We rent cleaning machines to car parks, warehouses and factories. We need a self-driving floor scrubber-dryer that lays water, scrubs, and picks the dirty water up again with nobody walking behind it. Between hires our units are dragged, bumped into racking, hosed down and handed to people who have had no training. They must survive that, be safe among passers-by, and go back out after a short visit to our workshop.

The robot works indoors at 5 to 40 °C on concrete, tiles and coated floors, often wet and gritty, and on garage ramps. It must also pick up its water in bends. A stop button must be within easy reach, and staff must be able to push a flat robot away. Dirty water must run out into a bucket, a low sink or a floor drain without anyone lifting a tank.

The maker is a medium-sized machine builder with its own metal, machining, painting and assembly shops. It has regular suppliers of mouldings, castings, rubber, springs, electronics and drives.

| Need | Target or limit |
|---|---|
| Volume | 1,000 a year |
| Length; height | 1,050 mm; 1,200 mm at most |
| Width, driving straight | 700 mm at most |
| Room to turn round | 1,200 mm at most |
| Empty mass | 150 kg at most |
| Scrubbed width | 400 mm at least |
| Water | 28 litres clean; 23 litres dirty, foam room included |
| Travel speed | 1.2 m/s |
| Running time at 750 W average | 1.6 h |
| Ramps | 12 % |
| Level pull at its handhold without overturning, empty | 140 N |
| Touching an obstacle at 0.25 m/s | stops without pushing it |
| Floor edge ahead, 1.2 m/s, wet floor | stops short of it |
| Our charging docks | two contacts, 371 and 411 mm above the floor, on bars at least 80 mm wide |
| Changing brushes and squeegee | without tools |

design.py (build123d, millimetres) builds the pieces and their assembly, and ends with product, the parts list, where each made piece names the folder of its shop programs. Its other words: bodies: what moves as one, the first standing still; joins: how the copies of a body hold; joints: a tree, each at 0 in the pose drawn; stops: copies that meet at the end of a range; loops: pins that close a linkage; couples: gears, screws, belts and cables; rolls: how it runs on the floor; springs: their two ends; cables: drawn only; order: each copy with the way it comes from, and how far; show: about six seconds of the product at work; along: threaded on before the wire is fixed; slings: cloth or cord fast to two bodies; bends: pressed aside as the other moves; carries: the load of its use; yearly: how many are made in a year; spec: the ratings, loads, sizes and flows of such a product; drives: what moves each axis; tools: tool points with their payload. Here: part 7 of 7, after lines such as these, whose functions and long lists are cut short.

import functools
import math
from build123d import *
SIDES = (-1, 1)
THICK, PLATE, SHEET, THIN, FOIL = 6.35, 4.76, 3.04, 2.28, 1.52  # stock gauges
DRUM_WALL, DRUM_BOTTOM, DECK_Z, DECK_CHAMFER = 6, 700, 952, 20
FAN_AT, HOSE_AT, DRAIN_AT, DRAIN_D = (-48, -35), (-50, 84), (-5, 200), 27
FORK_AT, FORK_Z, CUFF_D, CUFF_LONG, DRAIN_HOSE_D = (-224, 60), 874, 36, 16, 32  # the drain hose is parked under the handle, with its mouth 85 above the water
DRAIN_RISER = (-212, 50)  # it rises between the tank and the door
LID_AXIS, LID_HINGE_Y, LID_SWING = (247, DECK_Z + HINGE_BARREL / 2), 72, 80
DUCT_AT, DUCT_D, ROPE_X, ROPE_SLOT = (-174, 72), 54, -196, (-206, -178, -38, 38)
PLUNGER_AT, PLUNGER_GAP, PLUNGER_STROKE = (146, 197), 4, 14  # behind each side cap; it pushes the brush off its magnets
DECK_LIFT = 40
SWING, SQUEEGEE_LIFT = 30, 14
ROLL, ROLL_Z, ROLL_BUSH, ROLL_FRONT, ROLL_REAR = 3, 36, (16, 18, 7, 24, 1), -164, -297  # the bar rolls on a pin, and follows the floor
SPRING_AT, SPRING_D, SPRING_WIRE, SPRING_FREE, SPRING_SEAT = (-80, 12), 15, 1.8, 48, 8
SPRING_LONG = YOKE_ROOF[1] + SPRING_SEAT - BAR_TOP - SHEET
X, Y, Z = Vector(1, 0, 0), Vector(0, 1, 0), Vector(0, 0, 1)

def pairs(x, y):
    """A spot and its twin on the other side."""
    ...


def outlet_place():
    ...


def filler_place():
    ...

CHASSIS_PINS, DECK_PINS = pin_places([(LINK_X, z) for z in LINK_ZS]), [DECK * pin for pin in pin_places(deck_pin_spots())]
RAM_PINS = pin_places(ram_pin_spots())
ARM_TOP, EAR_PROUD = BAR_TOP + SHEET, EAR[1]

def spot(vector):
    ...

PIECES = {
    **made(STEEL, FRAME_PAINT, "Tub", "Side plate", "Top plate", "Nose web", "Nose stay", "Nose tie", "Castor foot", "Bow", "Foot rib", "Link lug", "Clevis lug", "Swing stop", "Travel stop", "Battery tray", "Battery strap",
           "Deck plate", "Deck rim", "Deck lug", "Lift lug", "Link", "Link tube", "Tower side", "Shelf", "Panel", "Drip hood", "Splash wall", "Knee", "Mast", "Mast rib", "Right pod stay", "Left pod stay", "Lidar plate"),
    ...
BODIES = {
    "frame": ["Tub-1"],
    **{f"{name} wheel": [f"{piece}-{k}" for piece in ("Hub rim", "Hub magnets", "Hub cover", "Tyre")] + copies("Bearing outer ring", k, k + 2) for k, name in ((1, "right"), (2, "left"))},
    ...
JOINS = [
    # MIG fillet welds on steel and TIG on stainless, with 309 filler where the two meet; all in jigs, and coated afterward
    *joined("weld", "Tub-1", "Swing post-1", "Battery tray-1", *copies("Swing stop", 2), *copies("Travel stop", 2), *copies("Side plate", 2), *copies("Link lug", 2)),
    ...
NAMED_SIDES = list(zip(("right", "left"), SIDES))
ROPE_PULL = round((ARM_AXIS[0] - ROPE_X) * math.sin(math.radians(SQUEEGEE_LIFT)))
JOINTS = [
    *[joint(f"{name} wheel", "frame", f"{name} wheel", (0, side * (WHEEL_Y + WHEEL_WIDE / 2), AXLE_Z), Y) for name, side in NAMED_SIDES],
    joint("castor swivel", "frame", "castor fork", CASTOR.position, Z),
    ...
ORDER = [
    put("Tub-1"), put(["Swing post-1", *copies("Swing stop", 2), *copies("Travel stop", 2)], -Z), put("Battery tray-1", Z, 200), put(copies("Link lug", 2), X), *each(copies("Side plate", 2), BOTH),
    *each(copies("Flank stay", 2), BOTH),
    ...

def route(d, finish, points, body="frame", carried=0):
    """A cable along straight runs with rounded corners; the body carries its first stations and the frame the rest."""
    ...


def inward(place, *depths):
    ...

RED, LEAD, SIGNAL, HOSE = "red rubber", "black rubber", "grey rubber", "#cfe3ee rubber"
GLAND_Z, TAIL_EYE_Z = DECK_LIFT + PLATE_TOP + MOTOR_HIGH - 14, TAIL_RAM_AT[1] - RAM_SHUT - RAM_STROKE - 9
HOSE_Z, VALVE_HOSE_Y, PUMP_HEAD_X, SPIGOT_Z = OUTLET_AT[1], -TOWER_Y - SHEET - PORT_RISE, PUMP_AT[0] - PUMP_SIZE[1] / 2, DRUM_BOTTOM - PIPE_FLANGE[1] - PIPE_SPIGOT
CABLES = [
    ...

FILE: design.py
    # The drain hose stretches to 1,200, and reaches a bucket, a low sink or a floor drain
    route(DRAIN_HOSE_D, LEAD, [(*DRAIN_AT, DRUM_BOTTOM - 30), (*DRAIN_AT, 470), (-165, 150, 470), (*DRAIN_RISER, 600), (*DRAIN_RISER, 790), (*FORK_AT, 840), (*FORK_AT, FORK_Z + PLATE - CUFF_LONG)]),
    # The rope that lifts the squeegee has a snap hook at its lower end, and is unhooked to let the battery out
    {"d": 3, "finish": "stainless steel", "through": [["squeegee rod", [ROPE_X, 0, TAIL_EYE_Z], spot(-Z)], ["arm", [ROPE_X, 0, ARM_TOP + 22], spot(-Z)]]},
]


product = {
    "name": "Autonomous floor scrubber robot",
    "yearly": 1000,
    "pieces": PIECES,
    "bodies": BODIES,
    "joins": JOINS,
    "joints": JOINTS,
    "loops": [{"between": ["upper links", "deck"], "at": spot(DECK_PINS[1].position), "axis": spot(Y)},
              {"between": ["deck rod", "deck"], "at": spot(RAM_PINS[1].position), "axis": spot(Y)}],  # a pin that hangs in the top of its slot
    "couples": [{"follows": "squeegee arm", "drive": "squeegee lift", "ratio": round(SQUEEGEE_LIFT / ROPE_PULL, 4), "cable": True}],
    "stops": [{"joint": "squeegee swing", "at": -side * SWING, "between": ["Yoke-1", f"Buffer-{k}"]} for k, side in enumerate(SIDES, 1)]
             + [{"joint": "squeegee roll", "at": side * ROLL, "between": ["Carrier-1", "Squeegee arm-1"]} for side in SIDES]
             + [{"joint": f"{name} plunger", "at": PLUNGER_GAP, "between": [f"Plunger rod-{k}", f"Brush-{k}"]} for k, (name, side) in enumerate(NAMED_SIDES, 1)]
             + [{"joint": "door", "at": 0, "between": ["Catch angle-1", "Door magnet-1"]}, {"joint": "lid", "at": 0, "between": ["Lid keeper-1", "Lid magnet-1"]}],
    "bends": [["Bristles-1", "Bristles-2"]],
    "slings": [["Lid lanyard-1", "frame", "lid"]],
    "springs": [{"copy": f"Spring-{k}", "from": ["arm", [x, y, ARM_TOP]], "to": ["yoke", [x, y, ARM_TOP + SPRING_LONG]]} for k, (x, y) in enumerate(pairs(*SPRING_AT), 1)],
    "drives": [
        *[{"joint": f"{name} wheel", "by": [f"Hub stator-{k}", f"Hub magnets-{k}"], "rated": 15, "peak": 30, "speed": 690, "brake": True} for k, (name, side) in enumerate(NAMED_SIDES, 1)],
        *[{"joint": f"{name} brush", "by": [f"Brush motor-{k}", f"Brush motor shaft-{k}"], "rated": 9, "peak": 18, "speed": 1080} for k, (name, side) in enumerate(NAMED_SIDES, 1)],
        {"joint": "deck lift", "by": ["Deck actuator-1", "Deck actuator rod-1"], "rated": 750, "peak": 1000, "speed": 12},
        {"joint": "squeegee lift", "by": ["Squeegee actuator-1", "Squeegee actuator rod-1"], "rated": 300, "peak": 400, "speed": 16},
    ],
    "tools": [{"on": "Clean tank-1", "at": [230, 0, 500], "payload_kg": 28}, {"on": "Recovery tank-1", "at": [35, 0, 770], "payload_kg": 23}],  # the water
    "rolls": {"along": spot(X), "wheels": [["right wheel", "Tyre-1"], ["left wheel", "Tyre-2"], ["castor wheel", "Castor wheel-1"]]},
    "cables": CABLES,
    "order": ORDER,
    "show": [
        {"move": {"squeegee lift": ROPE_PULL, "roll": 200}, "seconds": 1},
        {"move": {"deck lift": -DECK_LIFT, "squeegee lift": 0}, "seconds": 1},
        {"light": True, "move": {"roll": 700, "right brush": 1080, "left brush": 1080, "squeegee swing": 20}, "seconds": 1.5, "steady": True},
        {"move": {"roll": 1200, "right brush": 2160, "left brush": 2160, "squeegee swing": -20}, "seconds": 1.5, "steady": True},
        {"move": {"squeegee swing": 0, "deck lift": 0}, "seconds": 0.8},
        {"move": {"lid": LID_SWING, "door": 80}, "seconds": 1},
    ],
    "carries": [{"on": ["Clean tank-1"], "newtons": 280}, {"on": ["Recovery tank-1"], "newtons": 230}],  # the water
    "spec": {
        "grams": 135000,
        "volts": 25.6, "watts": 750, "run_hours": 1.6,
        "flows": [{"of": "water", "in": spot(inward(filler_place(), 12)[0]), "out": spot(inward(outlet_place(), -15)[0]), "bore": 8},
                  {"of": "air", "in": [*HOSE_AT, SPIGOT_Z + 5], "out": [*FAN_AT, SPIGOT_Z + 5], "bore": 20}],
    },
}
